We've got a rental firm that wants a drone dock with its own inspection quadcopter, to hire out to growers. It stands beside a field with nobody around. The aircraft flies out, photographs the crop, comes home, shelters and recharges by itself. After the season it all goes on a van to the next farm. Hirers are rough: reckon with a 150 N push at the edge of any part that opens, wherever it has stopped, and an adult leaning on it with 400 N when it's fully open. Plan on 3,000 sets a year.

Shut, the station has to fit 750 mm wide, 900 deep and 900 high with everything on it. Open, it may be 2 m wide. Keep it under 65 kg with the aircraft. It gets 230 V and may draw 800 W, and it's bolted to a slab with four M10 anchors. It lives in rain and dust, from -20 to 45 °C. It should open within 10 seconds and never press a caught hand with more than 150 N, and it needs an emergency stop. If the mains fails it must still let the aircraft in and shut, and a person must be able to open it with no power at all.

The aircraft should fly 40 minutes, work in a 10 m/s wind and take an extra 0.2 kg on its back. It may touch down 40 mm off in any direction and must still end up charging, ready again within 45 minutes. The camera has to hold a steady picture anywhere from the horizon to straight down.

**Design reasoning**

**1. Rotors set the size, so the walls must open too**

I take 1.8 kg for the aircraft, an estimate. On four 330 mm rotors (0.342 m²) it needs 17.7^1.5 / √(2 × 1.2 × 0.342) = 82 W in theory, or about 137 W at 60 % efficiency. With at most 44 W of electronics, 90 % of a 150 Wh pack lasts about 45 minutes. The motors stand 342 mm apart lengthwise and 383 mm across at the front, so the spinning rotors cover 672 × 713 mm.

- *A sliding roof on fixed walls* loses: 672 + 2 × 40 mm of landing error is 752 mm, already over the 750 limit before any wall.
- *One lid hinged at a side* weighs about 13 kg with its centre 0.28 m from the hinge, so it takes 36 N m just to lift.
- *Two covers that carry roof and walls away* win. They turn 85° about pivots 566 mm apart and 105 mm above the ground. Lifting one takes about 18 N m.

**2. Blades fold because the covers push them**

Parked crosswise and unfolded, the blades need 713 mm, plus 20 for clearance, 28 for two double walls and 153 for the satellite antenna in front: 914 mm, over the 900 limit. Parked lengthwise they would fit, at 672 + 20 + 26 = 718 mm, but that makes the station 80 mm wider than folding does. I take the smaller station: index sensors park the blades crosswise, and bumpers on the closing covers push the front outer blades in by 62° and the rear ones by 51°. The hubs then turn 12° to draw the tips clear. A wave spring holds each blade with 17 N mm, where a 12 m/s wind turns it with about 5.5.

**3. A drive that a hirer can lean on**

The farthest cover edge is √(317² + 539²) = 625 mm from the pivot, so 150 N gives 94 N m. I use 95. A planetary drive with a brake would hold that, but the brake would need releasing when there is no power. A single-start worm can hold by itself: its lead angle is atan(2/30) = 3.8°, which locks from a friction of 0.063. Whether the greased pair stays above that when shaken is to be tested; if not, it needs a brake with a hand release.

- **Torque:** 0.12 N m × 36 × 0.8 × 24 × 0.37 = 30.7 N m rated, about 50 at the peak. Lifting needs 18, and squeezing the seals about as much.
- **Wheel:** 24 bronze teeth of module 2, 20 mm wide. 95 / 0.024 = 3,958 N on one tooth, about 5 mm thick at its root, gives 6 × 3,958 × 2.4 / (20 × 5²) = 114 MPa. The cover's own 18 N m can add to the push, which makes it 114 × 113 / 95 = 136. Plain tin bronze yields near 150 and would leave only 10 %, so the wheel is centrifugally cast in CuSn12Ni2, which yields near 180. The steel thread is cut thinner so that the bronze tooth can be thicker.
- **Bearings:** with the cover's weight, each one beside the wheel takes 113 / 0.024 / cos 20° / 2 = 2.5 kN. A 6804 has a static rating of about 2.4, so I use the 16004 with about 4. It is 10 mm larger across and only 1 mm wider.
- **Hand release:** 85/360 × 24 = 5.7 turns of a 10 mm spanner under the floor open a cover.

The motor stands upright in a 50 mm recess in the side wall. The worm turns a 20 mm shaft, with a cast arm on a 14 mm square at each end.

**4. Open covers rest on metal, not on teeth**

400 N at 0.51 m is 204 N m, or 102 per arm if both share it equally. A heel on each arm lands under a hook on its bearing block, about 26 mm from the shaft: 3.9 kN. This load bypasses the worm wheel.

**5. Land roughly, charge exactly**

Powered centring bars would add moving parts in grit. Instead, four PTFE glides slide down a moulded funnel, 32° at its ends and 45° at its sides. It leaves the glides 2 mm of play a side. Charging contacts would lie in the wet, so a coil under the seat charges through the pad's 3.5 mm and the hull's 1.6 mm of plastic, with 7.6 mm between the two potted units.

**6. Keep rain out of two different rooms**

The cabin is sealed all round. Two rubber lips meet between the liners. Outside them, gutters catch the rain that passes the shells' seam, and a heating tape deals with frost. The base below breathes through louvres and drains, so its controller gets a gasketed case. Cold air leaves a nozzle behind the seat, enters the aircraft's tail and cools its charging coil.

**7. Airframe and camera**

The arms are closed tubes bonded from two halves of glass-filled nylon, with the motor leads inside. With the extra 0.2 kg the theoretical power is 96 W, so each rotor takes 96 / 4 / 0.6 = 40 W; the motor gives 0.12 N m × 681 rad/s = 82 W at its rated torque.

Three hollow-shaft motors aim the camera. A 130 g head that is 5 mm out of balance asks 6 mN m of the 25 rated. Four silicone dampers of 1.5 N/mm under 0.21 kg put the gimbal at √(6,000 / 0.21) / 2π = 27 Hz. Its leads pass through the shafts.

**8. Cables that move**

Each cover's loom lies along its shaft and twists with it, then plugs into the liner within reach of a hand. The side walls' cable holes pass the plugs, and split grommets close them.

**How the pieces are made, at 3,000 sets a year**

- Outer shells, liners, rim and pad: ASA, injection moulded, for sun. Walls are 2.8 to 3.5 mm and drafted.
- Front panel and controller case: flame-retardant PC-ABS, moulded. Hull: PC-ABS.
- Floor: 6 mm 6061 plate, laser-cut and tapped, with dowels that place the drives.
- Posts: one extruded section, tapped to serve all four corners.
- Feet and side walls: folded steel.
- Cover arms, bearing blocks and gear housings: A380 die castings, machined at faces, seats and holes.
- Worm: 42CrMo4, turned, hardened, ground and polished.
- Bought: gearmotors, worm wheels, bearings, cooling unit, charger, supply, batteries, radios, rotor and gimbal motors, cameras.

**Assembly and service**

1. Bolt feet and posts to the floor.
2. Build each drive on the bench. Its shaft seals go in only after shaft and lid, because a tube must first press on the bearings' inner rings through the empty seats.
3. Set the drives on their dowels, then fit cooling unit, supply, battery and controller.
4. Fit side walls and the prewired front panel, plug in the leads and close the controller's case.
5. Fit rim and pad. Clamp the ducts and plug in the charger through the open rear, then close it.
6. Screw the covers to the arms while these stand open.
7. Build the aircraft, add the prewired gimbal from below and slide in the battery.

For service, the breakers are behind a door in front, and the flight battery comes out when two buckles are pinched.

**Check against the brief**

- Shut, 750 × 900 × 900: met, 638 × 753 × 770 mm.
- Open, 2 m: met, about 1.74 m.
- 65 kg: met, 57.0 kg calculated.
- 230 V, 800 W: to be tested. Cooling, charger and controller can take 31.2 A × 24 V = 749 W. That is all that the 750 W supply gives, and it must reach 94 % efficiency. Recharging the backup battery comes on top, so the controller must hold it off meanwhile.
- 150 N on a part-open cover: to be tested. With the cover's own weight the teeth see 136 MPa of 180 and the bearings beside the wheel 2.5 kN of 4. The mean tooth stress holds, but the skin of the root radius may yield. Housing and lid still need checking under this load, and the motor torque with this bronze.
- 400 N on an open cover: missed. I estimate 140 MPa in the hook's jaw from the push alone, and A380 yields near 160; its upright may see more, the two hooks may not share the load equally, and the cover's own weight can add 9 %. Hook, upright, end bearing and the whole arm with its heel must be sized for one side carrying it all: (204 + 18) / 0.026 = 8,538 N, where the bearing's static rating is about 5 kN. The shell and its screws must be worked out for this push too.
- M10 anchors: met, one 14 mm hole in each foot.
- Rain, dust, -20 to 45 °C: to be tested. It is built rainproof, not for hosing down. The aircraft charges only with its cells between 5 and 45 °C; a heater warms them first.
- Open in 10 s: 85 / 15 = 5.7 s at rated speed; to be tested with the reduced current near the ends.
- 150 N on a hand: to be tested. Reduced current near both ends should give about 120 N. In closing, full current waits until the gap is under 4 mm, where no fingertip fits; at 6 mm one could still be caught. Whether the seals still shut has to be tested. At the hinge the hard edge stays 25 mm off the side wall, with a soft lip beyond.
- Emergency stop: fitted; one relay cuts both cover drives. Whether that reaches PL c, as ISO 13850 asks, has to be worked out.
- Mains failure: met on power, missed on time. One cover at a time takes 144 W of the backup's 200. But both in turn need 2 × 85 / 15 = 11.3 s, which misses the 10 s, so the module must grow to drive them together. The battery's energy at -20 °C, after waiting for the aircraft, is still to be calculated.
- Opening without power: met, by spanner.
- 40 minutes, 10 m/s, 0.2 kg: missed with the load, by the estimate: 135 / (160 + 44) × 60 = 39.7 minutes before any wind. The pack must grow or the power fall, and the top shell needs a mount for the load; then to be tested in flight.
- 40 mm landing error: missed. The funnel reaches 45 mm out lengthwise and sideways, but a landing that is off diagonally can put a front glide into the camera's trough, and wet grit slows the slide. Front glides and trough must be laid out so that they can't meet within 40 mm in any direction, which may cost the camera room.
- Ready in 45 minutes: 150 Wh / 300 W = 30 minutes at full power, a 2C charge that the cells must be chosen for; the taper, and the time to warm or cool them first, are to be tested.
- Camera: range met with the aircraft level, 90° up and down. When it leans back in a tailwind, straight down lies past the end of travel, so it must turn its nose into the wind until the tilt's travel is widened. Steadiness is to be tested.
- Van to the next farm: open. Only its weight holds the aircraft in its seat, so a transport strap must be added, and a safe way to lift 57 kg settled.
- 3,000 a year: suited to these processes, not costed.

The model that follows still has the old hooks, arms, end bearings, trough, tilt travel, flight battery and backup module, and has no load mount or transport strap. It must not be released until all of this is put right.

design.py (build123d, millimetres) builds the pieces and their assembly, and ends with product, the parts list, where each made piece names the folder of its shop programs. Its other words: bodies: what moves as one, the first standing still; joins: how the copies of a body hold; joints: a tree, each at 0 in the pose drawn; stops: copies that meet at the end of a range; couples: gears, screws, belts and cables; cables: drawn only; order: each copy with the way it comes from, and how far; show: about six seconds of the product at work; bends: pressed aside as the other moves; yearly: how many are made in a year; spec: the ratings, loads, sizes and flows of such a product; drives: what moves each axis; tools: tool points with their payload; balances: it walks, flies, swims or balances. Part 1 of 5:

FILE: design.py
"""Drone dock with its inspection quadcopter."""
import math
from functools import cache

from build123d import *

# Outlines are lists of corners (u, v, radius), anticlockwise. Covers are drawn closed, on the right side.

PITCH = {2: 0.4, 2.5: 0.45, 3: 0.5, 4: 0.7, 5: 0.8, 6: 1}  # ISO 261 coarse threads

# Body
HALF_W, HALF_D = 270, 280
FOOT_H, FOOT_SIDE, FOOT_T, FOOT_FLANGE = 58, 140, 3, 34
FOOT_SLOT, FOOT_SLOT_AT = (18, 13), (21, 31)
FOOT_BOLTS, FOOT_TAB = [(125, 18), (18, 125), (18, 25)], 90  # from the corner between its two walls
FLOOR_T = 6
FLOOR_TOP, WALL_TOP, RIM_TOP = FOOT_H + FLOOR_T, 335, 367
POST, POST_X, POST_Y = (26, 30), 255, 262
PANEL_T, PANEL_SCREW_Z = 3, (125, 209, 293)
SIDE_T, SIDE_SCREW_Z = 2, (84, 162, 246, 322)
RECESS_HALF, RECESS_X = 46, 220
HOOD_Z, HOOD_REACH, HOOD_HALF, HOOD_SCREW, HOOD_T = 238, 292, 42, (26, 256), 1.5
LINTEL_Z, LINTEL_HALF, LINTEL_SCREW_Z = 319, 43.5, 305
HINGE_NOTCH = [(186, 55, 0), (232, 55, 0), (232, 121, 3), (207, 121, 3), (207, 131, 3), (186, 131, 3)]  # close round block and arm
HINGE_COVER, HINGE_COVER_Y, HINGE_COVER_WALL = (51.5, 72, 78), 208, 2
REOPEN_AT = (-72, 300)
REAR_T, LOUVRE, LOUVRE_PITCH, LOUVRE_COUNT = 2, (100, 14, 9), (108, 19), (4, 11)
SIDE_STUD, REAR_STUD, SIDE_BOND, REAR_BOND = (245, 104), (220, 104), (245, 115), (-176, 260)  # earth bonds
LOOM_HOLE, LOOM_HOLE_D, LOOM_WAYS = (243, 217), 20, (-3.5, 3.5)  # in both cheeks of the recess; the plugs pass, and a split grommet closes it
EDGE_GASKET = (532, 3, 2)  # under and over the front and the rear panel
RIM_WALL, RIM_OPENING, RIM_KERB, RIM_GATE = 3, (434, 410), 8, (0, 209)
BULB_Z, BULB_D, BULB_WALL, BULB_SQUEEZE, BULB_LENGTH, BULB_GAP = 349, 18, 1.2, 2.5, 268, 16

# Front panel
PORT_FIELD = [(-26, 93, 8), (-26, 322, 8), (-192, 322, 14), (-238, 273, 14), (-238, 140, 14), (-194, 93, 14)]
PLUG_POCKET = [(-29, 96, 7), (-29, 207, 10), (-235, 207, 14), (-235, 141, 12), (-193, 96, 12)]
DOOR = [(2, 93, 8), (188, 93, 14), (236, 140, 14), (236, 273, 14), (188, 324, 14), (48, 324, 5), (48, 309, 5), (2, 309, 8)]
DOOR_WINDOW = [(24, 164, 10), (190, 164, 10), (190, 254, 10), (24, 254, 10)]  # this and the pull end 5 short, for the gasket
DOOR_SCREWS = [(207, 153), (207, 264)]
DOOR_HOOK_Z, DOOR_HOOK_SIZE, DOOR_SLANT = (130, 275), (4, 24, 3), 35
DOOR_T, DOOR_SEAT, DOOR_PROUD, DOOR_GRID = 2.5, 4, 2, 22
DOOR_BEAMS, DOOR_BEAM = [(92, 121), (92, 297)], (160, 1.4, 12)  # keep the door flat on its gasket
KICK_BAR = [(-262, 70, 3), (262, 70, 3), (262, 89, 3), (-262, 89, 3)]
KICK_FLUTE, PRY_SLOT, PRY_SLOT_AT = (516, 6), (14, 2), (217, 91)
TAG_AT, TAG_SIZE, TAG_RIVETS = (-78, 116), (52, 20), (42, 11)
FIELD_DEPTH, POCKET_DEPTH, CABINET_DEPTH, KICK_HEIGHT = 1.5, 30, 78, 2
SOCKET_X, SOCKET_Z, SOCKET_HOLE = (-197, -139, -82), 188, 21
STOP_AT, STOP_HOLE, STOP_TRAVEL = (-159, 287), 22.3, 4  # hole to IEC 60947-5-1
CAP_AT, CAP_SIZE, CAP_SCREWS, CAP_FIELD = (-91, 288), (87, 48), (76, 36), (80, 28)
CAP_OPENING, CAP_FOAM, DOOR_FOAM, FOAM_WIDTH, FOAM_SQUEEZE = (56, 26), 2, 4, 4, 0.3
CABINET = [(10, 101, 8), (180, 101, 12), (193, 114, 12), (193, 288, 12), (180, 301, 12), (10, 301, 8)]
PANEL_RIBS = [(472, 2, (0, 316)), (2, 126, (-36, 270)), (2, 33, (30, 316.5)), (44, 2, (-10, 112)), (44, 2, (-10, 192))]
DOOR_PULL = [(127, 169, 6), (185, 169, 6), (185, 242, 6), (127, 242, 6)]
RAIL_AT, RAIL_LENGTH, RAIL_SCREW_PITCH = (78, 209), 120, 104
CABINET_HOLES, CABINET_HOLE_D = [(x, 140) for x in (23, 45, 85, 111)], 12  # earth, supply, mains and battery leads
CABINET_BUTTONS = [(60, 275), (100, 275)]  # open and close
SHELF_SCREWS, SHELF_SLOT, SHELF_SLOT_Z, SHELF_WAYS = [(-47, 331), (47, 331), (-12, 305.5)], (22, 11), 324, (-5, 0, 5)
ANTENNA_HOLE, SENSOR_HOLE = 16, 15  # they pass an SMA and a four-way XH plug
SHELF_REACH, SHELF_LOW, SENSOR_REACH, SENSOR_SIZE = 128, (311, 316), 58, (28, 24, 34)
SHELF_TOP, SHELF_DRAFT, ANTENNA_Y, ANTENNA_D = 341, 0.6, -380, 146
ANTENNA_SCREWS = [(x, y) for x in (-46, 46) for y in (-22, 10)]
WING_T, WING_REACH = (4.4, 2), 120

# Landing pad
PAD_HALF_W, PAD_HALF_D, PAD_WALL, DECK_Z, HUMP_Z = 259, 269, 3.5, 417, 480
VALLEY_Z, SEAT_Z = 372, 347
GABLE = [(208, DECK_Z, 0), (0, 436, 60)]
HUMP_FRONT_VIEW = [(202, 400, 0), (135, HUMP_Z, 80)]
HUMP_SIDE_VIEW = [(266, 405, 0), (236, 490, 12), (50, VALLEY_Z, 20)]
SEAT, FUNNEL = [(-71, -47, 5), (102, -47, 5), (102, 47, 5), (-71, 47, 5)], (32, 45)  # degrees at the ends and the sides
BANKS = [(248, 371, 0), (222, 380, 20), (158, 383, 20), (-151, 397, 20), (-222, 380, 20), (-248, 371, 0)]  # carry the funnel's ends up out of the valley
TROUGH, TROUGH_Z, TROUGH_SLOPE = [(96, -23, 5), (188, -23, 12), (188, 23, 12), (96, 23, 5)], 350, 50  # room for the gimbal
PAD_SCREWS = [(x, y) for x in (-226, 226) for y in (-238, 238)]
DUCT_X, DUCT_D, DUCT_WALL, GRILLE_D, GRILLE_SLOT, GRILLE_PITCH = (-126, 160), 84, 2, 72, 5, 7.5  # supply and return
NOZZLE_X, NOZZLE_Z, NOZZLE_SLOT, NOZZLE_SLOTS, NOZZLE_DRAFT = (-104, -78), 355, 4.6, 7, 2  # behind the seated aircraft's tail
DRAIN_AT, SUMP_DEPTH, HOSE_D, HOSE_WALL, HOSE_LENGTH, DRAIN_FUNNEL = (70, 0), 3, 14, 1.5, 90, (40, 30)  # the funnel's mouth and height
COIL_AT, COIL_SIZE, CHARGER_SCREWS = (-27, 0), (70, 56, 6), (56, 84)  # the seated aircraft's coil and the charger share one axis
WINDOW, WINDOW_T = [(0, 35, 0), (121, 24, 3), (102, 64, 18)], 1.5  # up the hump's face
PAD_SEAL = [(0, 418, 0), (210, 400, 0), (210, 416, 0), (0, 434, 0)]
SEAL_CLAMP, SEAL_CLAMP_AT = (36, 16), (229, 408)
WEDGE, WEDGE_REACH, WEDGE_DIMPLES = [(28.6, 0.3, 0.5), (3.6, 43, 1)], 21, [(-18, 32), (18, 32)]

# Covers
PIVOT_X, PIVOT_Z, SWING = 283, 105, 85
COVER_HALF_D, COVER_X, COVER_DRAFT, SHELL_WALL = 300, 319, 0.75, 3.5
ROOF_Z, ROOF_SLOPE, ROOF_BEVEL, ROOF_CROWN = 608.5, 5, (22, 15), 33
SIDE_BEVEL = [(287, 296), (COVER_X, 268)]
CORNER_FACET = [(287, 535), (235, 588)]
SEAM_X, SEAM_KNEE, NOTCH_Z, SEAM_GAP = 34, 471, 413, 1.5
COVER_EDGE = [(41, 345, 8), (185, 343, 14), (244, 286, 14), (244, 108, 8), (287, 95, 10), (340, 90, 0)]
LIP_Z, LIP_HALF, LIP_T, LIP_LAP = 116, 290, 2, (1.5, 12)  # below this height the side wall is soft; the lap's thickness and height
LINER_WALL, LINER_INSET, LINER_ROOF, LINER_SEAM_X, LINER_END_Z = 2.8, 11, -12, 3, 142
LINER_X, LOOM_X, LINER_LEG = 309, 312.2, (296, 236)  # the leg stops a finger's room short of the body's corner
LINER_STEP = [(224, 305, 5), (263, 301, 5), (263, 268, 5)]  # keeps the edge off the heads of the upper panel screws
LINER_SCREWS = [(y, z) for y in (-130, 130) for z in (200, 420, 520)]
LOOM_SOCKET_AT, LOOM_SOCKET_HOLE, LOOM_SOCKET_SCREW, LOOM_SOCKET_RISE = (172, 205), 16, 11, 10
BUMPER = [(54, -63, 2), (54, 63, 2), (3, 63, 2), (-20, 20, 3), (-20, -20, 3), (3, -63, 2)]
BUMPER_Z, BUMPER_T, BUMPER_SCREW_X, BUMPER_PITCH, BUMPER_STAND = 460, 2, 19, 35, 4.5
TALL_BUMPER = [(50, -48, 2), (50, 48, 2), (-20, 48, 2), (-46, 12, 3), (-46, -12, 3), (-20, -48, 2)]
TALL_BUMPER_Z, TALL_BUMPER_SCREW_X, TALL_BUMPER_STAND = 497, 38, 8.5
LAMP_Z, LAMP_SIZE = 460, (56, 22)
WIND_AT, RAIN_AT = (232, 0), (200, 112)
WIND_SCREWS, RAIN_SCREWS, CUP_HUB_Z, CUP_RADIUS, CUP_D = 24, 59, 111, 40, 39  # radii; height above the roof
CABIN_CAMERA_AT, BAY_X = (258, 520), 188  # the right cover has the cabin sensor there
SEAM_HEATER_X, SEAM_HEATER = 35.5, (6, 1.5)
GASKET_X, GASKET_T = 40, 10
SEAL_FIN, ROOF_SEAL_LENGTH, WALL_SEAL_LENGTH, SEAL_X = 8, 516, 128, 4.5
SEAM_FOOT, SEAM_FLARE, SEAM_BEND, SILL_X, SILL_Y, SILL_T = (8, 1.5), 6, 1.5, (25, 272), 276, 10

# Cover drive
MODULE, WHEEL_TEETH, WORM_PITCH_D, WHEEL_FACE, WHEEL_D, BACKLASH, PLANETARY = 2, 24, 30, 20, 55, 0.12, 36
WHEEL_SHIFT, TOOTH_GAIN = 0.5, 0.8  # the profile shift in modules, and the thickness that the steel thread gives up to the bronze tooth
WORM_LEAD = math.pi * MODULE
WHEEL_PITCH_D = MODULE * WHEEL_TEETH
WORM_X = -(WORM_PITCH_D + WHEEL_PITCH_D) / 2 - WHEEL_SHIFT * MODULE  # from the pivot
SHAFT_D, SHAFT_END_D, SHAFT_SQUARE, SHAFT_SHOULDER = 20, 18, 14, 206  # squares to ISO 5211
SHAFT_FLAT = SHAFT_SQUARE / 2 - 0.05
KEY, KEY_SEAT, KEYWAY = (6, 20), 3.5, 2.8  # DIN 6885 A
BLOCK_Y, ARM_Y, ARM_HUB = 197, 218, (27, 24)
ARM_FACE, ARM_LENGTH, ARM_SCREW_Y, ARM_SCREW_Z = 21, 215, 11, (70, 135, 200)
DRUM_D, DRUM_BORE, DRUM_BACK, LID_FACE, WHEEL_HUB = 62, 56, -15, 21, 11
TUBE_D, WORM_BEARING_Z, WORM_THREAD, WORM_NECK, WORM_TOP = 41.5, 24, 14, 20, 43
MOTOR_FACE, MOTOR_FLANGE, MOTOR_SCREWS = 45, 44, 35
WORM_BEARING = (15, 22.6, 35, 11)  # 7202: bore, inner ring, outside, width
WORM_BEARING_END = WORM_BEARING_Z + WORM_BEARING[3]
WORM_SHIM = (25, 34.9, 1)  # DIN 988
RELEASE_D, RELEASE_FLATS, RELEASE_Z = 12, 10, (-59, -49)  # for a 10 mm spanner, under the floor
LID_SCREWS = [(35, angle) for angle in (65, 125, 228)]  # radius, degrees
GEARBOX_FEET = [(x, y) for x in (-54, -30) for y in (-36, 36)]
BLOCK_RING, BLOCK_FEET, BLOCK_DOWEL, DOWEL_D, CAST_FOOT = (52, 16), [(-54, -14), (-54, 14)], (-28, 14), 4, 6.5
HEEL_R, HEEL_T, HOOK_X, HOOK_T, HOOK_REACH = 35, 5, (-36.5, -22.5), 7.5, 30  # the open stop; the hook's throat and tip
WORM_SOCKET, WORM_SLOT = (8, 14), (3, 8)
WORM_SEATS, WORM_BORE = (14.995, 15.005), 35.02  # h6 in the lower 7202 and k5 in the upper, G7 round both
SMALL_SEAT, END_SEAT, SEAL_SEAT, LEAD_IN = 41.98, 41.98, 28, 0.5  # N7 round a 16004 and a 6004
STOCK = 0.5  # left on castings for machining

# Inside the station
COOLER_FEET = [(x, y) for x in (-110, 110) for y in (70, 190)]
COOLER_SPIGOT_Z, DUCT_LENGTH, COOLER_FAN_AT = 243.5, 75, (108, 185)
SPIGOT_SEAT, SPIGOT_CONE, CLAMP_BAND = 12, (7, 16), (9, 0.7)  # a duct may come down 7 off its spigot
CHARGER_SOCKET_AT, CHARGER_SOCKET_SCREW, CHARGER_SOCKET_RISE = (-20, 25), 17, 14
COOLER_BOX, CONDENSER_Y = (414, 96), 243
CONDENSER_FAN, CABIN_FAN, FAN_T = (180, 165, 174), (92, 82.5, 76), 25  # side, screw pitch and bore
LOUVRE_FIELD, SHROUD_T, FILTER_T = 212, 12, 10
BATTERY_SIZE, BATTERY_AT = (151, 98, 95), (-136, -120)
MAT_T = 3
STRAP_T, STRAP_WIDTH, STRAP_TAB, STRAP_LUG = 1.5, 50, 22, (24, 14)
SUPPLY_SIZE, SUPPLY_AT = (200, 115, 50), (80, -120)
TRAY_Z, TRAY_T, TRAY_SPAN, TRAY_DEPTH, TRAY_TAB = 128, 1.5, 232, 110, 20
CONTROLLER_SIZE, CONTROLLER_HOLES, CONTROLLER_STAND = (170, 100), [(x, y) for x in (-80, 0, 80) for y in (-45, 45)], 10
CASE_SIZE, CASE_WALL, CASE_FOAM, CASE_LAND, CASE_SCREWS = (192, 107, 62), 2, 2, 3.5, (206, 100)
ENTRY, ENTRY_T, ENTRY_LAP, ENTRY_PITCH, ENTRY_ROWS = [(43, -2), (41, 54)], 9, 2, 12, (36, 46)  # half of the notch that a cable entry fills; seven ways to a row
BACKUP_AT, EARTH_AT, SUPPLY_EARTH_AT, FLOOD_AT = (-75, -222), (-195, -215), (12, -208), (100, -240)
SOUNDER_AT, SOUNDER_D, SOUNDER_LENGTH = (55, -232), 22, 16  # it faces the ground, through the floor
NETWORK_AT, NETWORK_SIZE, NETWORK_SCREW = (243, -110), (40, 90, 30), 52  # the switch; the radio has the same case on the left
BOARD_T, JACK_PEGS = 1.6, [(-5.7, -3.7), (5.7, -3.7)]  # the RJ45 jack's pegs
CONTROLLER_ROWS = {38: ["left motor", "left encoder", "left cover", "cabin fan", "condenser fan", "right cover", "right encoder", "right motor"],
                   -38: ["supply", "stop", "network", "modem", "antenna", "air sensor", "flood sensor", "buttons"]}
CONTROLLER_SOCKETS = {name: (19 * (k - 3.5), y) for y, row in CONTROLLER_ROWS.items() for k, name in enumerate(row)}
CONTROLLER_SOCKETS |= {"climate": (75, -22), "switch": (75, -13), "sounder": (-26, 16)}

# Aircraft: x forward, y to its left, z up from its feet
HOVER, HEADING = (-66, 100, 747), -18
WHEELBASE = 342
FRONT_ARM = dict(root=(82, 42), motor=(WHEELBASE / 2, 191.5, 184), cant=5, depth=(17, 15), fin=(84, 17))
REAR_ARM = dict(root=(-52, 40), motor=(-WHEELBASE / 2, 171.5, 149), cant=3, depth=(24, 17), fin=(100, 10))
SKIN, SEAM_Z, SEAM_RISE, BELLY_Z, CROWN_H = 1.6, 85, 0.085, 2, 21
SHOULDER, SHOULDER_HALF, TONGUE, ROOT_SCREWS, ROOT_SEAT = 36, 13.5, (17, 10), (17, 28), 1.8
PILOT_D, ROOT_PILOT, ROOT_PILOT_TIP = 1.75, (3.4, 4.7), 0.5  # a root screw's hole in the top shell: depth to its cone and to its tip
POD_D, POD_UPPER, POD_LOWER, ROTOR_SCREWS = 33, 10, 9, 9.5
BAY = [(100, -20, 0), (200, -20, 0), (200, 91, 0), (150, 88, 40), (113, 76, 22), (102, 56, 22)]
BULKHEAD_X, BULKHEAD_Z, BAFFLE_X, BAFFLE_Z, BAFFLE_SLOT = 87, 84, 96, 82, (8, 94)
GLIDES, GLIDE_SIZE = [(x, y) for x in (-59, 90) for y in (-40, 40)], (20, 10, 1.5)
WEEP_HOLES, PACK_RAIL_Y = [(x, y) for x in (13, 76) for y in (-22, 22)], 29.6
TAIL_SLOT, TAIL_SLOT_Z, TAIL_SLOT_PITCH = (11, 6), 12, 13
SEAM_FOAM, SEAM_BAND = 1, 3
PLUG_SIZE, PLUG_X, POD_PILOT = (12.6, 6.6), (2, 14), 0.8
PACK_SIZE, PACK_Z, PACK_X, BUCKLE_AT = (137, 70, 45), 19, 61, (-58, 43)
PACK_CAP, PACK_CAP_X, PACK_CAP_LEAN = (82, 52, 8.2), -74.8, 3  # the cap's face leans with the hull's tail
PACK_FOAM, PACK_BAND, PACK_GAP = 2, 3.3, 1.45
BUCKLE_Y, BUCKLE_T, BUCKLE_POST, BUCKLE_TAB, BUCKLE_BARB = 46.6, 1.9, (-77.8, -76.2), -86, 1.3
BLADE_PLUG = (20, 8, 0, (0, 30))  # section and place of the battery's connector
FLANK_EYES, NOSE_EYES, BELLY_EYES, EYE_D = [(-22, 20), (43, 26)], (159, 30), [(94.5, -16), (94.5, 16)], 9
SCOOP = [(-20, 38, 0.5), (78, 34, 3), (84, 48, 3)]
VENT_X, VENT_PITCH, VENT_SIZE = 18, 24, (22, 3.5)
SPLASH_Y, SPLASH_Z, SPLASH_LENGTH, VENT_FILTER = 42.6, 75, 76, (74, 8, 3)
DOME_X, DOME_D, DOME_Z, BEACON_X = -35, 37, 128, 20
HELIX, HELIX_Z, HELIX_EARS, HELIX_EAR_T = (27, 38), 88, 22, 1.5  # the RTK antenna in the dome
ESC_AT, ESC_SIZE, ESC_HOLES, ESC_Z, SOCKET_FACE = (50, 0), (64, 80), (57, 73), 8.5, 61
CORE_AT, CORE_SIZE, CORE_HOLES, CORE_Z = (14, 0), (130, 54), (122, 46), 83
SOC_X, SOC_SIZE, RADIO_X, RADIO_SIZE, MODULE_STAND = 22, (76, 44, 4), 4, (42, 28, 5), 3
SOC_POSTS, RADIO_POSTS, SOC_HEADER, RADIO_HEADER, HEADER_SIZE = (70, 38), (37, 23), (-26, 0), (14, 0), (3.4, 6.4)  # from each module's middle
SINK_SIZE, SINK_FINS, BLOWER_SIZE, SOC_COOLER_X = (40, 32, 8), (9, 1.2), (30, 7), 26  # where the blower meets its heat sink
COIL_SINK_SIZE, COIL_SINK_FINS, COIL_SINK_X = (66, 54, 8.6), (17, 1), -35
LINK_ANTENNAS, LINK_ANTENNA_SIZE = [(66, -13), (66, 13)], (24, 8, 0.8)
LEAD_PITCH, COIL_PITCH = 4.8, 5.4
ESC_SOCKETS = {"front left": (14, 37), "front right": (14, -37), "rear left": (-14, 37), "rear right": (-14, -37), "flight board": (27, 0), "coil": (-27, 0),
               "coil signals": (16, 19)}
CORE_SOCKETS = {"supply": (59, -10), "pan": (58, 0), "roll": (58, 12.5), "tilt": (58, -12.5), "left loom": (30, 23), "right loom": (30, -23), "beacon": (-36, 21),
                "blower": (-36, -21), "antenna": (-61, -12)}
PROP_D, BELL_D, BELL_TOP, FOLD_RADIUS, FOLD_LIMIT, ADAPTER_T, BLADE_ROOT, BLADE_PHASE = 330, 30, 22, 10.5, (121, 139), 2, (14, 3), 35
BLADE_SPRING = (5.3, 8, 0.6)  # as fitted
PARK_ANGLE, STOW_ANGLE = 90, 12  # the parked blades lie crosswise; in the shut dock the hubs turn on, and draw the folded tips off the bumpers
FOLDING = [(31, 0, 0), (25, 29, 21), (20, 49, 37), (11, 62, 51)]  # a cover's opening, and how far it has pushed the front and the rear outer blades in by then
BLADE = [(4, 8, 0, 2.2, 0), (14, 11, 3, 2.3, 0), (30, 23, 16, 2.4, 1), (50, 30, 19, 2.2, 2), (82, 27, 14, 1.8, 1), (115, 21, 10, 1.5, -1), (141, 14, 8, 1.3, -4),
         (PROP_D / 2 - FOLD_RADIUS, 6, 7, 1.2, -8)]  # station, chord, pitch, thickness, sweep
GIMBAL_AT, GIMBAL_MOTOR, GIMBAL_SCREWS, GIMBAL_T = (144, 0, 46), (24, 11), 7, 2
PAN_Z, ROLL_X, CAMERA_HALF = 46, -37, 27
CAMERA = [(-26, -29, 20), (24, -29, 8), (24, 29, 8), (-26, 29, 20)]
CAMERA_WINDOW, CAMERA_SCREW = (48, 42), (-15, 17)
DAMPERS, DAMPER_NECK, DAMPER_BALL, DAMPER_ROOM = [(x, y) for x in (-28, 8) for y in (-17, 17)], 7, 6.5, 3
PLATE_T, SLEEVE_D, SLEEVE_BORE = 1.5, 3.5, 2.5
CARRIER = [(20, -40, 3), (24, -43.5, 2), (32, -43.5, 3), (37.5, -16, 4), (22, 13, 4), (13.5, 13, 2), (13.5, -24, 6)]  # its half, across and along from the pan axis
CARRIER_T, CARRIER_BAR, CARRIER_SCREWS = 2, -34, [(-40, 28), (-18, 33)]
GIMBAL_SOCKET_AT, GIMBAL_SOCKET = (98, 20, 87.5), (7.5, 12, 6)  # the middle of its face


# Shapes that many pieces use

def turned(u, v, degrees):
    c, s = math.cos(math.radians(degrees)), math.sin(math.radians(degrees))
    return u * c - v * s, u * s + v * c


def slope(degrees):
    return math.tan(math.radians(degrees))


def ring_of(radius, count, first=0):
    return [turned(radius, 0, first + k * 360 / count) for k in range(count)]


def grid_of(across, along, at=(0, 0)):
    return [(at[0] + i * across / 2, at[1] + j * along / 2) for i in (-1, 1) for j in (-1, 1)]


def oblong(across, along, radius, at=(0, 0)):
    return [(at[0] + i * across / 2, at[1] + j * along / 2, radius) for i, j in ((-1, -1), (1, -1), (1, 1), (-1, 1))]


def both_sides(half):
    """A whole outline from its half at +u, given from the bottom up."""
    return [*half, *((-u, *rest) for u, *rest in reversed(half) if u)]


def moved_in(points, inset):
    """The outline with all its sides moved inward."""
    out = []
    for before, here, after in zip(points[-1:] + points[:-1], points, points[1:] + points[:1]):
        a, b = (Vector(*here[:2]) - Vector(*before[:2])).normalized(), (Vector(*after[:2]) - Vector(*here[:2])).normalized()
        shift = Vector(-a.Y - b.Y, a.X + b.X) * (inset / (1 + a.dot(b)))
        radius = here[2] if len(here) > 2 else 0
        out.append((here[0] + shift.X, here[1] + shift.Y, radius and max(radius - math.copysign(1, a.cross(b).Z) * inset, 0.5)))
    return out


def outline(points, inset=0, plane=Plane.XY, height=0):
    """The face within an outline with rounded corners."""
    points, runs = moved_in(points, inset), []
    for before, here, after in zip(points[-1:] + points[:-1], points, points[1:] + points[:1]):
        at = Vector(*here[:2])
        a, b = (Vector(*before[:2]) - at).normalized(), (Vector(*after[:2]) - at).normalized()
        half = math.acos(max(-1, a.dot(b))) / 2
        reach = here[2] / math.tan(half)
        runs.append([at + a * reach, at + (a + b).normalized() * (here[2] / math.sin(half) - here[2]), at + b * reach] if here[2] else [at])
    edges = []
    for run, following in zip(runs, runs[1:] + runs[:1]):
        if len(run) == 3:
            edges.append(Edge.make_three_point_arc(*run))
        if (following[0] - run[-1]).length > 1e-6:
            edges.append(Edge.make_line(run[-1], following[0]))
    return plane.offset(height).location * Face(Wire(edges))


def prism(points, low, high, plane=Plane.XY, inset=0):
    return Solid.extrude(outline(points, inset, plane, low), plane.z_dir * (high - low))


def blend(faces):
    return Solid.make_loft([face.outer_wire() for face in faces], ruled=True)


def stack(points, levels, plane=Plane.XY):
    """A drafted solid: one outline at several (height, inset)."""
    return blend([outline(points, inset, plane, height) for height, inset in levels])


def spun(profile, at=(0, 0), plane=Plane.XY):
    """A solid of revolution about the plane's normal, from corners (radius, height)."""
    solid = Solid.revolve(outline(profile, plane=Plane.XZ), 360, Axis.Z)
    return plane.location * Pos(*at) * solid


def peg(d, low, high, at=(0, 0), plane=Plane.XY, draft=0):
    """A cylinder, or a cone that is d across at low and narrows toward high."""
    return spun([(0, low), (d / 2, low), (d / 2 - abs(high - low) * slope(draft), high), (0, high)], at, plane)


def tapped(d, depth):
    """A blind tapped hole below z = 0: the thread, and the core hole with the drill's point under it."""
    core, bottom = (d - PITCH[d]) / 2, -depth - 2 * PITCH[d]
    return spun([(0, bottom - core * slope(31)), (core, bottom), (core, -depth), (d / 2, -depth), (d / 2, 1), (0, 1)])


def slab(x, y, z):
    return Solid.make_box(x[1] - x[0], y[1] - y[0], z[1] - z[0], Plane((x[0], y[0], z[0])))


def strip(path, thickness, radius):
    """The outline of a bent sheet whose metal lies left of the path."""
    points = [(*p, 1) for p in path]
    first, last = (Vector(*path[1]) - Vector(*path[0])).normalized(), (Vector(*path[-1]) - Vector(*path[-2])).normalized()
    near, far = [(*path[0], 0)], [(path[0][0] - first.Y * thickness, path[0][1] + first.X * thickness, 0)]
    for k in range(1, len(path) - 1):
        left = (Vector(*path[k]) - Vector(*path[k - 1])).cross(Vector(*path[k + 1]) - Vector(*path[k])).Z > 0
        near.append((*path[k], radius + thickness * left))
        far.append((*moved_in(points[k - 1:k + 2], thickness)[1][:2], radius + thickness * (not left)))
    return [*near, (*path[-1], 0), (path[-1][0] - last.Y * thickness, path[-1][1] + last.X * thickness, 0), *reversed(far)]


def facing(at, way, x_dir=None):
    """The place of a piece whose z points the given way."""
    return Plane(at, x_dir=x_dir, z_dir=way).location


FRONT = Plane.XZ.offset(HALF_D)  # the front panel's face: x, z, and height toward the viewer
ROOF = Plane((0, 0, ROOF_Z)).rotated((0, ROOF_SLOPE, 0))
ROOF_SECTION = Plane(ROOF.origin, x_dir=(0, 1, 0), z_dir=ROOF.x_dir)
CROWN_RADIUS = ((COVER_HALF_D - ROOF_BEVEL[0]) ** 2 + (ROOF_CROWN - ROOF_BEVEL[1]) ** 2) / (2 * (ROOF_CROWN - ROOF_BEVEL[1]))


# Covers

def cover_plan(inset, side):
    y = lambda x: COVER_HALF_D - (x + SEAM_X) * slope(COVER_DRAFT)
    half = [(SIDE_BEVEL[0][0], y(SIDE_BEVEL[0][0])), SIDE_BEVEL[1]]
    plan = moved_in([(-120, -y(-120)), *((x, -v) for x, v in half), *reversed(half), (-120, y(-120))], inset)
    return [(side, v + math.copysign(u - side, v) * 0.87) if u > SIDE_BEVEL[0][0] + 5 else (u, v) for u, v, _ in plan]


@cache
def cover_body(inset):
    """The cover's outer form, or a form that lies inset within it."""
    edge, rise = COVER_HALF_D - ROOF_BEVEL[0], ROOF_BEVEL[1]
    (x0, z0), (x1, z1) = CORNER_FACET
    facet = Plane((x0, 0, z0), x_dir=(0, 1, 0), z_dir=(x0 - x1, 0, z0 - z1))
    with BuildPart() as body:
        add(prism(cover_plan(inset, COVER_X - inset), 40, 700))
        bevel = [(edge + 2 * ROOF_BEVEL[0], -700), (edge + 2 * ROOF_BEVEL[0], -rise), (edge - 2 * ROOF_BEVEL[0], 3 * rise)]
        add(prism(both_sides(bevel), -200, 500, ROOF_SECTION, inset), mode=Mode.INTERSECT)
        add(ROOF_SECTION.location * Rot(0, 0, -90) * peg(2 * (CROWN_RADIUS - inset), -200, 500, (CROWN_RADIUS - ROOF_CROWN, 0)), mode=Mode.INTERSECT)
        add(prism(both_sides([(340, -900), (340, -40), (186, 100)]), -900, 900, facet, inset), mode=Mode.INTERSECT)
        add(prism([(-200, 0), (COVER_X + 20, 0), (COVER_X + 20, 505), (COVER_X - 50, 715), (-200, 715)], -400, 400, Plane.XZ, inset), mode=Mode.INTERSECT)
        creases = [e for e in body.edges() if e.bounding_box().max.X > -100 and e.bounding_box().max.Z > 50]
        fillet(creases, 9 - inset)
    return body.part


def cover_profile(seam):
    """What a cover keeps of its form, seen from the front."""
    return [*seam, *COVER_EDGE, (340, 700, 0), (seam[0][0], 700, 0)]


RIGHT_SEAM = [(-SEAM_X, SEAM_KNEE, 4)]
LEFT_SEAM = [(SEAM_X + SEAM_GAP, SEAM_KNEE - 1, 4), (SEAM_GAP, NOTCH_Z - 1, 3)]
LINER_SEAM = [(LINER_SEAM_X, NOTCH_Z - 3, 3)]


def roof_point(x, y):
    """The place on the roof's skin above x, y, with z along its normal."""
    lean = math.degrees(math.asin(y / CROWN_RADIUS))
    return ROOF.location * Pos(x, 0, ROOF_CROWN - CROWN_RADIUS) * Rot(-lean, 0, 0) * Pos(0, 0, CROWN_RADIUS)


def gauge_screws():
    return [roof_point(at[0] + u, at[1] + v) for at, radius in ((WIND_AT, WIND_SCREWS), (RAIN_AT, RAIN_SCREWS)) for u, v in ring_of(radius, 4, 45)]


def lamp_place(side):
    (x0, y0), (x1, y1) = cover_plan(0, COVER_X)[4], cover_plan(0, COVER_X)[3]
    return facing(((x0 + x1) / 2, side * (y0 + y1) / 2, LAMP_Z), (y0 - y1, side * (x1 - x0), 0), (0, 0, 1))


def shell_holes(gauges):
    """Holes that are drilled after moulding: place and diameter."""
    holes = [(lamp_place(side), 10) for side in (-1, 1)]
    return holes + ([(p, 4.5) for p in gauge_screws()] + [(roof_point(*at), 12) for at in (WIND_AT, RAIN_AT)]) * gauges


def arm_screws():
    return [(y + v, PIVOT_Z + z) for y in (-ARM_Y, ARM_Y) for v in (-ARM_SCREW_Y, ARM_SCREW_Y) for z in ARM_SCREW_Z]


def lip_notch():
    """The open cover's hard edge stays 25 from the side wall, which is a finger's room to ISO 13854."""
    return slab((PIVOT_X, 340), (-LIP_HALF, LIP_HALF), (40, LIP_Z))


def cover_shell(seam, gauges, drilled):
    inner = COVER_X - SHELL_WALL
    with BuildPart() as shell:
        add(cover_body(0))
        add([cover_body(SHELL_WALL), lip_notch()], mode=Mode.SUBTRACT)
        add(prism(cover_profile(seam), -400, 400, Plane.XZ), mode=Mode.INTERSECT)
        # Bosses for the arms and the liner, and ribs that stiffen the side wall
        add([peg(10.5, inner + 1, PIVOT_X + ARM_FACE, at, Plane.YZ, 1) for at in arm_screws()])
        add([peg(7.4, inner + 1, LINER_X, at, Plane.YZ, 1) for at in LINER_SCREWS])
        add([stack(oblong(2.2, 300, 0, (y, 280)), [(inner + 1, 0), (LINER_X + 1, 0.2)], Plane.YZ) for y in (-ARM_Y, -90, 90, ARM_Y)])
        add([peg(3.9, PIVOT_X + ARM_FACE, inner + 1, at, Plane.YZ, 0.5) for at in arm_screws()], mode=Mode.SUBTRACT)
        add([peg(2.4, LINER_X, inner + 1, at, Plane.YZ, 0.5) for at in LINER_SCREWS], mode=Mode.SUBTRACT)
        if drilled:
            add([place * peg(d, -SHELL_WALL - 2, 2) for place, d in shell_holes(gauges)], mode=Mode.SUBTRACT)
    return shell.part


def make_right_shell(drilled=True):
    return cover_shell(RIGHT_SEAM, True, drilled)


def make_left_shell(drilled=True):
    return cover_shell(LEFT_SEAM, False, drilled)


def cover_foot(inset, low, high):
    """The cover's form near its hinge, where all its walls stand upright."""
    return prism([(u, v, (9 - inset) * (u > 0)) for u, v in cover_plan(inset, COVER_X - inset)], low, high)


def make_hinge_lip():
    """Carries the shell's face on to the body, and bends away from a finger with a few newtons. Its lap is bonded behind the shell."""
    thickness, height = LIP_LAP
    with BuildPart() as lip:
        add([cover_foot(0, 80, LIP_Z), cover_foot(SHELL_WALL, LIP_Z, LIP_Z + height)])
        add([cover_foot(LIP_T, 70, LIP_Z - LIP_T), cover_foot(SHELL_WALL + thickness, 70, 140)], mode=Mode.SUBTRACT)
        add(prism(cover_profile(RIGHT_SEAM), -LIP_HALF, LIP_HALF, Plane.XZ), mode=Mode.INTERSECT)
    return lip.part


@cache
def liner_body(inset):
    """The liner's form: a tub with an antenna bay in both upper corners and a bead that closes on the side seals."""
    plan = [(u, v, 10 * (u > 0)) for u, v in cover_plan(LINER_INSET, LINER_X)]
    bay = [(225, 425, 25), (340, 425, 0), (340, 700, 0), (225, 700, 0)]
    with BuildPart() as body:
        add(prism(plan, 40, 700, inset=inset))
        add(prism(oblong(584, 900, 30, (0, LINER_ROOF - 450)), -200, 500, ROOF_SECTION, inset), mode=Mode.INTERSECT)
        for side in (1, -1):
            corner = bay if side > 0 else [(-u, *rest) for u, *rest in reversed(bay)]
            add(stack(corner, [(BAY_X - inset, 12 - inset), (BAY_X + 12 - inset / 2, -inset), (340, -5 - inset)], Plane.YZ), mode=Mode.SUBTRACT)
        bead = HALF_W + BULB_D - BULB_SQUEEZE
        add(stack(oblong(2 * COVER_HALF_D, 14, 4, (0, BULB_Z)), [(bead + LINER_WALL - inset, -inset), (340, -10 - inset)], Plane.YZ), mode=Mode.SUBTRACT)
    return body.part


def liner_wall(side):
    """The inner face of the liner's front or rear wall: x along the cover, y up at the rear and down at the front, z into the cabin."""
    y = COVER_HALF_D - SEAM_X * slope(COVER_DRAFT) - LINER_INSET - LINER_WALL
    return Plane((0, side * y, 0), x_dir=(1, -side * slope(COVER_DRAFT), 0), z_dir=(-slope(COVER_DRAFT), -side, 0))


def bumper_screws(tall):
    x, z = (TALL_BUMPER_SCREW_X, TALL_BUMPER_Z) if tall else (BUMPER_SCREW_X, BUMPER_Z)
    return [liner_wall(side).location * Pos(x, side * (z + k * BUMPER_PITCH)) for side in (-1, 1) for k in (-1, 0, 1)]


def liner_profile():
    return [*LINER_SEAM, *COVER_EDGE[:2], *LINER_STEP, (*LINER_LEG, 14), (LINER_LEG[0], LINER_END_Z + 3, 3), (340, LINER_END_Z, 0), (340, 700, 0),
            (LINER_SEAM_X, 700, 0)]


def loom_socket_screws():
    return [(LOOM_SOCKET_AT[0] + side * LOOM_SOCKET_SCREW, LOOM_SOCKET_AT[1]) for side in (-1, 1)]


def make_cover_liner(drilled=True):
    with BuildPart() as liner:
        add(liner_body(0))
        add(liner_body(LINER_WALL), mode=Mode.SUBTRACT)
        add(prism(liner_profile(), -400, 400, Plane.XZ, 0.5), mode=Mode.INTERSECT)
        add([peg(12, LINER_X - 4, LINER_X + 1, at, Plane.YZ) for at in arm_screws()], mode=Mode.SUBTRACT)
        add([peg(3.4, LINER_X - 4, LINER_X + 1, at, Plane.YZ) for at in LINER_SCREWS + loom_socket_screws()], mode=Mode.SUBTRACT)
        add(peg(LOOM_SOCKET_HOLE, LINER_X - 4, LINER_X + 1, LOOM_SOCKET_AT, Plane.YZ), mode=Mode.SUBTRACT)
        add(peg(6, BAY_X - 4, BAY_X + 1, (-CABIN_CAMERA_AT[0], CABIN_CAMERA_AT[1]), Plane.YZ), mode=Mode.SUBTRACT)
        if drilled:
            add([place * peg(3.4, -LINER_WALL - 1, 1) for tall in (0, 1) for place in bumper_screws(tall)], mode=Mode.SUBTRACT)
    return liner.part


def make_roof_gasket():
    """A dam, glued to both the crowned roof and the liner."""
    inner, half = CROWN_RADIUS - SHELL_WALL, 258
    arch = lambda y: ROOF_CROWN - CROWN_RADIUS + math.sqrt(inner ** 2 - y ** 2)
    with BuildPart() as gasket:
        with BuildSketch():
            with BuildLine():
                Polyline((-half, arch(half)), (-half, LINER_ROOF), (half, LINER_ROOF), (half, arch(half)))
                ThreePointArc((half, arch(half)), (0, arch(0)), (-half, arch(half)))
            make_face()
        extrude(amount=GASKET_T, dir=(0, 0, 1))
    return gasket.part


def seam_lip(inside):
    """All that lies within the outer (0) or the inner (1) face of the seam's gasket."""
    edge, (length, thickness) = LINER_SEAM_X + 0.5, SEAM_FOOT
    foot, more = LINER_WALL + thickness * inside, 0.4 * inside
    section = lambda x, inset: (liner_body(inset) & slab((x, x + 1), (-400, 400), (NOTCH_Z - 10 - inside, 700))).faces().sort_by(Axis.X)[0]
    return blend([section(edge + length + more, foot), section(edge - more, foot), section(-SEAM_BEND - more, foot - SEAM_FLARE - more)])


def make_seam_gasket():
    """A lip along the liner's edge, over its roof and down both walls. The two covers' lips bend each other back with about 12 N."""
    with BuildPart() as gasket:
        add(seam_lip(0))
        add([seam_lip(1), slab((-20, 20), (-400, 400), (0, NOTCH_Z - 2))], mode=Mode.SUBTRACT)
    return gasket.part


def make_sill_gasket():
    """Soft foam (14 kPa at most at its squeeze) on the liner's wall, which lands on the rim's ledge."""
    wall = lambda x: liner_wall(1).origin.Y - x * slope(COVER_DRAFT) - SILL_Y
    with BuildPart() as gasket:
        add(prism([(SILL_X[0], 0), (SILL_X[1], 0), *((x, wall(x)) for x in reversed(SILL_X))], 0, SILL_T))
    return gasket.part


def seam_seal_section():
    """Three fins on a flat foot: gutters for the rain that passes the shells' seam."""
    points = [(0, 0, 0), (26, 0, 0), (26, 1.5, 0)]
    for x in (22.5, 6.5, 1):
        points += [(x + 1.6, 1.5, 0), (x + 1.4, SEAL_FIN, 0.5), (x + 0.2, SEAL_FIN, 0.5), (x, 1.5, 0)]
    return points + [(0, 1.5, 0)]


def make_roof_seal():
    with BuildPart() as seal:
        add(prism(seam_seal_section(), -ROOF_SEAL_LENGTH / 2, ROOF_SEAL_LENGTH / 2))
    return seal.part


def wall_seal_holes():
    """For the bumper's nuts."""
    return [facing((BUMPER_SCREW_X - SEAL_X, 1.5, k * BUMPER_PITCH), (0, 1, 0)) for k in (-1, 0, 1)]


def make_wall_seal():
    with BuildPart() as seal:
        add(prism(seam_seal_section(), -WALL_SEAL_LENGTH / 2, WALL_SEAL_LENGTH / 2))
        add([place * peg(7, -2, 1) for place in wall_seal_holes()], mode=Mode.SUBTRACT)
    return seal.part


def bumper(plate, screw_x, stand):
    """Folds the parked rotor's outer blade toward the middle as the cover closes; its feet hold it clear of the other cover."""
    spots = [(screw_x, k * BUMPER_PITCH) for k in (-1, 0, 1)]
    with BuildPart() as body:
        add(prism(plate, stand, stand + BUMPER_T))
        add([peg(11, stand + 1, 0, at, draft=1.5) for at in spots])
        add([peg(7, stand + 3, BUMPER_T, at, draft=1.5) for at in spots] + [peg(3.4, -1, 3, at) for at in spots], mode=Mode.SUBTRACT)
    return body.part


def make_left_bumper():
    return bumper(BUMPER, BUMPER_SCREW_X, BUMPER_STAND)


def make_right_bumper():
    return bumper(TALL_BUMPER, TALL_BUMPER_SCREW_X, TALL_BUMPER_STAND)


# Body

def foot_places():
    """Each foot's own corner, where its two walls meet, lies on the front or rear edge."""
    x, y = HALF_W - FOOT_SIDE, HALF_D
    return [Location((x, -y, 0)), Location((-x, -y, 0), (0, 0, 90)), Location((-x, y, 0), (0, 0, 180)), Location((x, y, 0), (0, 0, 270))]


def make_foot():
    bend = strip([(FOOT_FLANGE, FOOT_H), (0, FOOT_H), (0, 0), (30, 0)], FOOT_T, FOOT_T)
    relief = 3 * FOOT_T
    with BuildPart() as foot:
        add(prism([(2 * FOOT_T, relief, 0), (relief, relief, 0), (relief, 2 * FOOT_T, 0), (FOOT_SIDE, 2 * FOOT_T, 0), (FOOT_SIDE, FOOT_SIDE, 12),
                   (2 * FOOT_T, FOOT_SIDE, 0)], 0, FOOT_T))
        add(prism(bend, relief, FOOT_SIDE, Plane.YZ))
        add(slab((-1, FOOT_TAB), (-1, FOOT_FLANGE + 1), (FOOT_H - relief, FOOT_H + 1)), mode=Mode.SUBTRACT)  # room for the brake's punch
        add(prism(bend, -FOOT_SIDE, -relief, Plane.XZ))
        add([slab((0, relief + 1), (0, FOOT_T), (relief, FOOT_H - relief)), slab((0, FOOT_T), (FOOT_T + 0.5, relief + 1), (relief, FOOT_H - relief))])
        for wall in (Plane.XZ, Plane.YZ):
            with BuildSketch(wall):
                with Locations(FOOT_SLOT_AT):
                    SlotOverall(*FOOT_SLOT)
            extrude(amount=FOOT_T + 1, both=True, mode=Mode.SUBTRACT)
        # Screw holes, key holes below them, and the anchor's hole
        add([peg(6.6, FOOT_H - 5, FOOT_H + 1, at) for at in FOOT_BOLTS], mode=Mode.SUBTRACT)
        add([peg(12, -1, FOOT_T + 1, at) for at in FOOT_BOLTS] + [peg(14, -1, FOOT_T + 1, (90, 90))], mode=Mode.SUBTRACT)
    return foot.part


def post_places():
    return grid_of(2 * POST_X, 2 * POST_Y)


def foot_screws():
    spots = [(place * Pos(*at)).position for place in foot_places() for at in FOOT_BOLTS]
    return [(p.X, p.Y) for p in spots if abs(abs(p.X) - POST_X) > 5]


def drive_feet():
    """Screws that hold the right drive down."""
    return [(PIVOT_X + x, y) for x, y in GEARBOX_FEET] + [(PIVOT_X + x, side * BLOCK_Y + y) for side in (-1, 1) for x, y in BLOCK_FEET]

def strap_screws():
    return [(BATTERY_AT[0], BATTERY_AT[1] + side * (BATTERY_SIZE[1] / 2 + STRAP_TAB - 6)) for side in (-1, 1)]


def tray_screws():
    return grid_of(TRAY_SPAN + 2 * TRAY_TAB - 14, TRAY_DEPTH - 24, SUPPLY_AT)


def supply_screws():
    return grid_of(SUPPLY_SIZE[0] - 120, SUPPLY_SIZE[1] + 13, SUPPLY_AT)


def backup_screws():
    return [(BACKUP_AT[0] + side * 58, BACKUP_AT[1]) for side in (-1, 1)]


def network_screws():
    return [(side * NETWORK_AT[0], side * NETWORK_AT[1] + end * NETWORK_SCREW) for side in (1, -1) for end in (-1, 1)]


def floor_screws():
    return strap_screws() + supply_screws() + backup_screws() + tray_screws() + network_screws()


def floor_dowels():
    """Two locate each drive, by its bearing blocks."""
    return [(side * (PIVOT_X + BLOCK_DOWEL[0]), side * (y + BLOCK_DOWEL[1])) for side in (1, -1) for y in (-BLOCK_Y, BLOCK_Y)]


def floor_earths():
    """Places of the lugs on the floor: for the mains' earth, for the supply and the cabinet, and for the bonds of both side walls and the rear panel."""
    return [Pos(*EARTH_AT, FLOOR_TOP), Pos(*SUPPLY_EARTH_AT, FLOOR_TOP) * Rot(0, 0, 180), *(Rot(0, 0, turn) * Pos(*SIDE_BOND, FLOOR_TOP) for turn in (0, 180)),
            Pos(*REAR_BOND, FLOOR_TOP) * Rot(0, 0, -90)]


def floor_threads():
    """Place and size of the floor's tapped holes."""
    m6 = foot_screws() + [(side * x, side * y) for side in (1, -1) for x, y in drive_feet()] + COOLER_FEET
    return [(at, 6) for at in m6] + [(at, 4) for at in floor_screws() + [(p.position.X, p.position.Y) for p in floor_earths()]]


def make_floor(threads=True):
    with BuildPart() as floor:
        add(prism(oblong(2 * HALF_W, 2 * HALF_D, 3), 0, FLOOR_T))
        add([peg(6.6, -1, FLOOR_T + 1, at) for at in post_places()], mode=Mode.SUBTRACT)
        add([peg(10, -1, FLOOR_T + 1, (x, 130)) for x in (-40, 40)], mode=Mode.SUBTRACT)  # drains
        # For the worms' hand release, the cooler's drain pipe and the sounder
        add([peg(RELEASE_D + 4, -1, FLOOR_T + 1, (side * (PIVOT_X + WORM_X), 0)) for side in (-1, 1)], mode=Mode.SUBTRACT)
        add([peg(12, -1, FLOOR_T + 1, DRAIN_AT), peg(SOUNDER_D + 0.5, -1, FLOOR_T + 1, SOUNDER_AT)], mode=Mode.SUBTRACT)
        if threads:
            add([peg(d, -1, FLOOR_T + 1, at) for at, d in floor_threads() + [(at, DOWEL_D) for at in floor_dowels()]], mode=Mode.SUBTRACT)
    return floor.part


def post_section():
    """Outline and voids of the extruded post."""
    return oblong(*POST, 1), [oblong(6.5, 8.5, 2.5, at) for at in grid_of(14.5, 16.5)]


def post_threads():
    """Place, size and depth of a post's tapped holes: both ends, the side wall's face, and two faces for the panels, so that it serves at every corner."""
    ends = [(Rot(180, 0, 0), 6, 19), (Pos(0, 0, WALL_TOP - FLOOR_TOP), 6, 19)]
    panel = [(facing((0, side * POST[1] / 2, z - FLOOR_TOP), (0, side, 0)), 4, 8.2) for side in (-1, 1) for z in PANEL_SCREW_Z]
    return ends + panel + [(facing((POST[0] / 2, 0, z - FLOOR_TOP), (1, 0, 0)), 4, 7.1) for z in SIDE_SCREW_Z]


def make_corner_post():
    outer, voids = post_section()
    height = WALL_TOP - FLOOR_TOP
    with BuildPart() as post:
        add(prism(outer, 0, height))
        add([prism(void, -1, height + 1) for void in voids], mode=Mode.SUBTRACT)
        add([place * tapped(d, depth) for place, d, depth in post_threads()], mode=Mode.SUBTRACT)
    return post.part


def recess_screws(z):
    return [(side * HOOD_SCREW[0], z) for side in (-1, 1)]


def make_side_wall():
    edge = HALF_D - PANEL_T - 0.5
    path = [(HALF_W, -edge), (HALF_W, -RECESS_HALF), (RECESS_X, -RECESS_HALF), (RECESS_X, RECESS_HALF), (HALF_W, RECESS_HALF), (HALF_W, edge)]
    with BuildPart() as wall:
        add(prism(strip(path, SIDE_T, SIDE_T), FLOOR_TOP, WALL_TOP))
        add([prism(notch, 260, 280, Plane.YZ) for notch in (HINGE_NOTCH, [(-u, v, r) for u, v, r in reversed(HINGE_NOTCH)])], mode=Mode.SUBTRACT)
        add([peg(4.5, 260, 280, (y, z), Plane.YZ) for y in (-POST_Y, POST_Y) for z in SIDE_SCREW_Z] + [peg(12.2, 260, 280, REOPEN_AT, Plane.YZ)], mode=Mode.SUBTRACT)
        add([peg(LOOM_HOLE_D, -60, 60, LOOM_HOLE, Plane.XZ), peg(4, -60, 0, SIDE_STUD, Plane.XZ)], mode=Mode.SUBTRACT)
        add([peg(3.3, 210, 230, at, Plane.YZ) for at in recess_screws(HOOD_SCREW[1]) + recess_screws(LINTEL_SCREW_Z)], mode=Mode.SUBTRACT)
    return wall.part


def make_motor_hood():
    path = [(RECESS_X, HOOD_Z + 28), (RECESS_X, HOOD_Z), (HOOD_REACH - HOOD_T, HOOD_Z), (HOOD_REACH - HOOD_T, HOOD_Z - 9)]
    with BuildPart() as hood:
        add(prism(strip(path, HOOD_T, HOOD_T), -HOOD_HALF, HOOD_HALF, Plane.XZ))
        add([peg(4.5, 210, 230, at, Plane.YZ) for at in recess_screws(HOOD_SCREW[1])], mode=Mode.SUBTRACT)
    return hood.part


def make_recess_lintel():
    """Closes the top of the recess under the rim."""
    path = [(RECESS_X + HOOD_T, LINTEL_SCREW_Z - 8), (RECESS_X + HOOD_T, LINTEL_Z), (HALF_W, LINTEL_Z), (HALF_W, WALL_TOP - 0.5)]
    with BuildPart() as lintel:
        add(prism(strip(path, HOOD_T, HOOD_T), -LINTEL_HALF, LINTEL_HALF, Plane.XZ))
        add([peg(4.5, 210, 230, at, Plane.YZ) for at in recess_screws(LINTEL_SCREW_Z)], mode=Mode.SUBTRACT)
    return lintel.part


def hinge_cover_body(inset):
    reach, width, height = HINGE_COVER
    return stack(oblong(2 * reach, width, 4), [(-inset, inset), (height - inset, inset + height * slope(1))])


def make_hinge_cover():
    """Shuts a bearing block and its notch off from the inside of the station; x = 0 lies on the side wall, where a bead of sealant fills its draft."""
    with BuildPart() as cover:
        add(hinge_cover_body(0))
        add(hinge_cover_body(HINGE_COVER_WALL), mode=Mode.SUBTRACT)
        split(bisect_by=Plane((0, 0, 0), z_dir=(1, 0, slope(0.6))), keep=Keep.BOTTOM)
    return cover.part


def panel_screws():
    return [(x, z) for x in (-POST_X, POST_X) for z in PANEL_SCREW_Z]


EDGE_GAP, PANEL_TOP = EDGE_GASKET[2] * (1 - FOAM_SQUEEZE), WALL_TOP - 0.3


def panel_outline():
    low = FLOOR_TOP + EDGE_GAP
    return oblong(2 * HALF_W, PANEL_TOP - low, 2, (0, (PANEL_TOP + low) / 2))


def make_edge_gasket():
    """Closed-cell foam that a panel's edge squeezes."""
    with BuildPart() as gasket:
        with BuildSketch():
            Rectangle(*EDGE_GASKET[:2])
        extrude(amount=EDGE_GASKET[2])
    return gasket.part


def louvre(height):
    """The room under a hood that opens downward, on a face at this height."""
    length, width, rise = LOUVRE
    across = prism([(-width / 2, height), (width / 2, height), (-width / 2, height + rise)], -length, length, Plane.YZ)
    return across & prism(both_sides([(length / 2, height), (length / 2 - rise, height + rise)]), -width, width, Plane.XZ)


def make_rear_panel():
    """Air comes in through one half of the louvres, and leaves the condenser through the other."""
    with BuildPart() as panel:
        with BuildSketch():
            add(outline([(u, v) for u, v, _ in panel_outline()]))
            with Locations(panel_screws()):
                Circle(2.25, mode=Mode.SUBTRACT)
            with Locations(REAR_STUD):
                Circle(2, mode=Mode.SUBTRACT)
        extrude(amount=REAR_T)
        with Locations((0, COOLER_FAN_AT[1])):
            with GridLocations(*LOUVRE_PITCH, *LOUVRE_COUNT):
                add(louvre(REAR_T))
                add(louvre(0), mode=Mode.SUBTRACT)
    return panel.part


def make_fan_shroud():
    """Leads all of the condenser's air out through its half of the louvres."""
    with BuildPart() as shroud:
        with BuildSketch():
            RectangleRounded(LOUVRE_FIELD, LOUVRE_FIELD, 5)
            RectangleRounded(CONDENSER_FAN[2], CONDENSER_FAN[2], 3, mode=Mode.SUBTRACT)
        extrude(amount=SHROUD_T)
    return shroud.part


def panel_body(inset):
    """All that lies behind the front panel's face, or behind a face that lies inset within it."""
    with BuildPart() as body:
        add(slab((-400, 400), (-50, 450), (-200, -inset)))
        add(stack(KICK_BAR, [(-inset - 1, inset - 0.3), (KICK_HEIGHT - inset, inset + 0.6)]))
        for hollow, depth, draft in ((PORT_FIELD, FIELD_DEPTH, 10), (PLUG_POCKET, POCKET_DEPTH, 4), (CABINET, CABINET_DEPTH, 1.5)):
            add(stack(hollow, [(-depth - inset, (depth + inset) * slope(draft) - inset), (5, -5 * slope(draft) - inset)]), mode=Mode.SUBTRACT)
        # The door's recess is bevelled on the right, where the door leaves it.
        mouth = [(u + (u > RAIL_AT[0]) * (DOOR_SEAT + inset + 5) * slope(DOOR_SLANT), *rest) for u, *rest in DOOR]
        add(blend([outline(DOOR, 0.2 - inset, height=-DOOR_SEAT - inset), outline(mouth, -0.3 - inset, height=5)]), mode=Mode.SUBTRACT)
    return body.part


def rail_screws():
    return [(RAIL_AT[0] + side * RAIL_SCREW_PITCH / 2, RAIL_AT[1]) for side in (-1, 1)]


def panel_bosses():
    """Place, face and bore of the bosses behind the front panel."""
    return [(at, -DOOR_SEAT, 5) for at in DOOR_SCREWS] + [(at, -CABINET_DEPTH, 3.5) for at in rail_screws()] + [(at, -FIELD_DEPTH, 2.4) for at in grid_of(*CAP_SCREWS, CAP_AT)]


def hook_pockets():
    """The door comes in aslant, hooks into these at its left edge, and is screwed at its right."""
    return [prism(oblong(10, DOOR_HOOK_SIZE[1] + 1, 0, (DOOR[0][0] - 1.5, z)), -9, -2.1) for z in DOOR_HOOK_Z]


def shelf_slot():
    """The plugs of the antenna and the air sensor pass it."""
    return oblong(*SHELF_SLOT, 4, (0, SHELF_SLOT_Z))


def make_front_panel():
    with BuildPart() as panel:
        add(panel_body(0))
        add(panel_body(PANEL_T), mode=Mode.SUBTRACT)
        add(prism(panel_outline(), -150, 20), mode=Mode.INTERSECT)
        add([peg(d + 5, face - 1, face - 13, at, draft=1) for at, face, d in panel_bosses()])
        add(foam_frame(CABINET, -DOOR_SEAT - 1, DOOR_PROUD - DOOR_T - DOOR_FOAM * (1 - FOAM_SQUEEZE)))  # the gasket's land
        add([stack(oblong(across, along, 0, at), [(-1, 0), (-24, 0.25)]) & panel_body(PANEL_T / 2) for across, along, at in PANEL_RIBS])
        add([peg(d, face + 1, face - 11, at, draft=0.5 * (d < 5)) for at, face, d in panel_bosses()], mode=Mode.SUBTRACT)
        holes = [(at, 4.5, 0) for at in panel_screws()] + [(at, 4, 0) for at in SHELF_SCREWS] + [(STOP_AT, STOP_HOLE, FIELD_DEPTH)]
        holes += [((x, SOCKET_Z), SOCKET_HOLE, POCKET_DEPTH) for x in SOCKET_X] + [(at, CABINET_HOLE_D, CABINET_DEPTH) for at in CABINET_HOLES]
        holes += [(at, 12.2, CABINET_DEPTH) for at in CABINET_BUTTONS]
        add([peg(d, -face - PANEL_T - 1, 1 - face, at) for at, d, face in holes], mode=Mode.SUBTRACT)
        add(prism(shelf_slot(), -PANEL_T - 1, 1), mode=Mode.SUBTRACT)
        bay, rebate = oblong(*CAP_OPENING, 3, CAP_AT), FIELD_DEPTH + CAP_FOAM * (1 - FOAM_SQUEEZE)
        add([prism(bay, -6, 0), prism(bay, -rebate, 0, inset=-FOAM_WIDTH - 0.4), *hook_pockets()], mode=Mode.SUBTRACT)  # modem bay
        # The kick bar's flute, the two slots above it, and the rating plate's land in the plug pocket
        add(stack(oblong(*KICK_FLUTE, 2, (0, (KICK_BAR[0][1] + KICK_BAR[2][1]) / 2)), [(KICK_HEIGHT - 0.7, 0.3), (KICK_HEIGHT + 1, -0.4)]), mode=Mode.SUBTRACT)
        add([stack(oblong(*PRY_SLOT, 0.8, (side * PRY_SLOT_AT[0], PRY_SLOT_AT[1])), [(-1, 0.1), (1, -0.1)]) for side in (-1, 1)], mode=Mode.SUBTRACT)
        add(stack(oblong(*TAG_SIZE, 2, TAG_AT), [(-POCKET_DEPTH - 1, -0.2), (0.6 - POCKET_DEPTH, 0.1)]))
        add([peg(3.5, -POCKET_DEPTH, 1.4 - POCKET_DEPTH, at, draft=25) for at in grid_of(*TAG_RIVETS, TAG_AT)])
    return panel.part
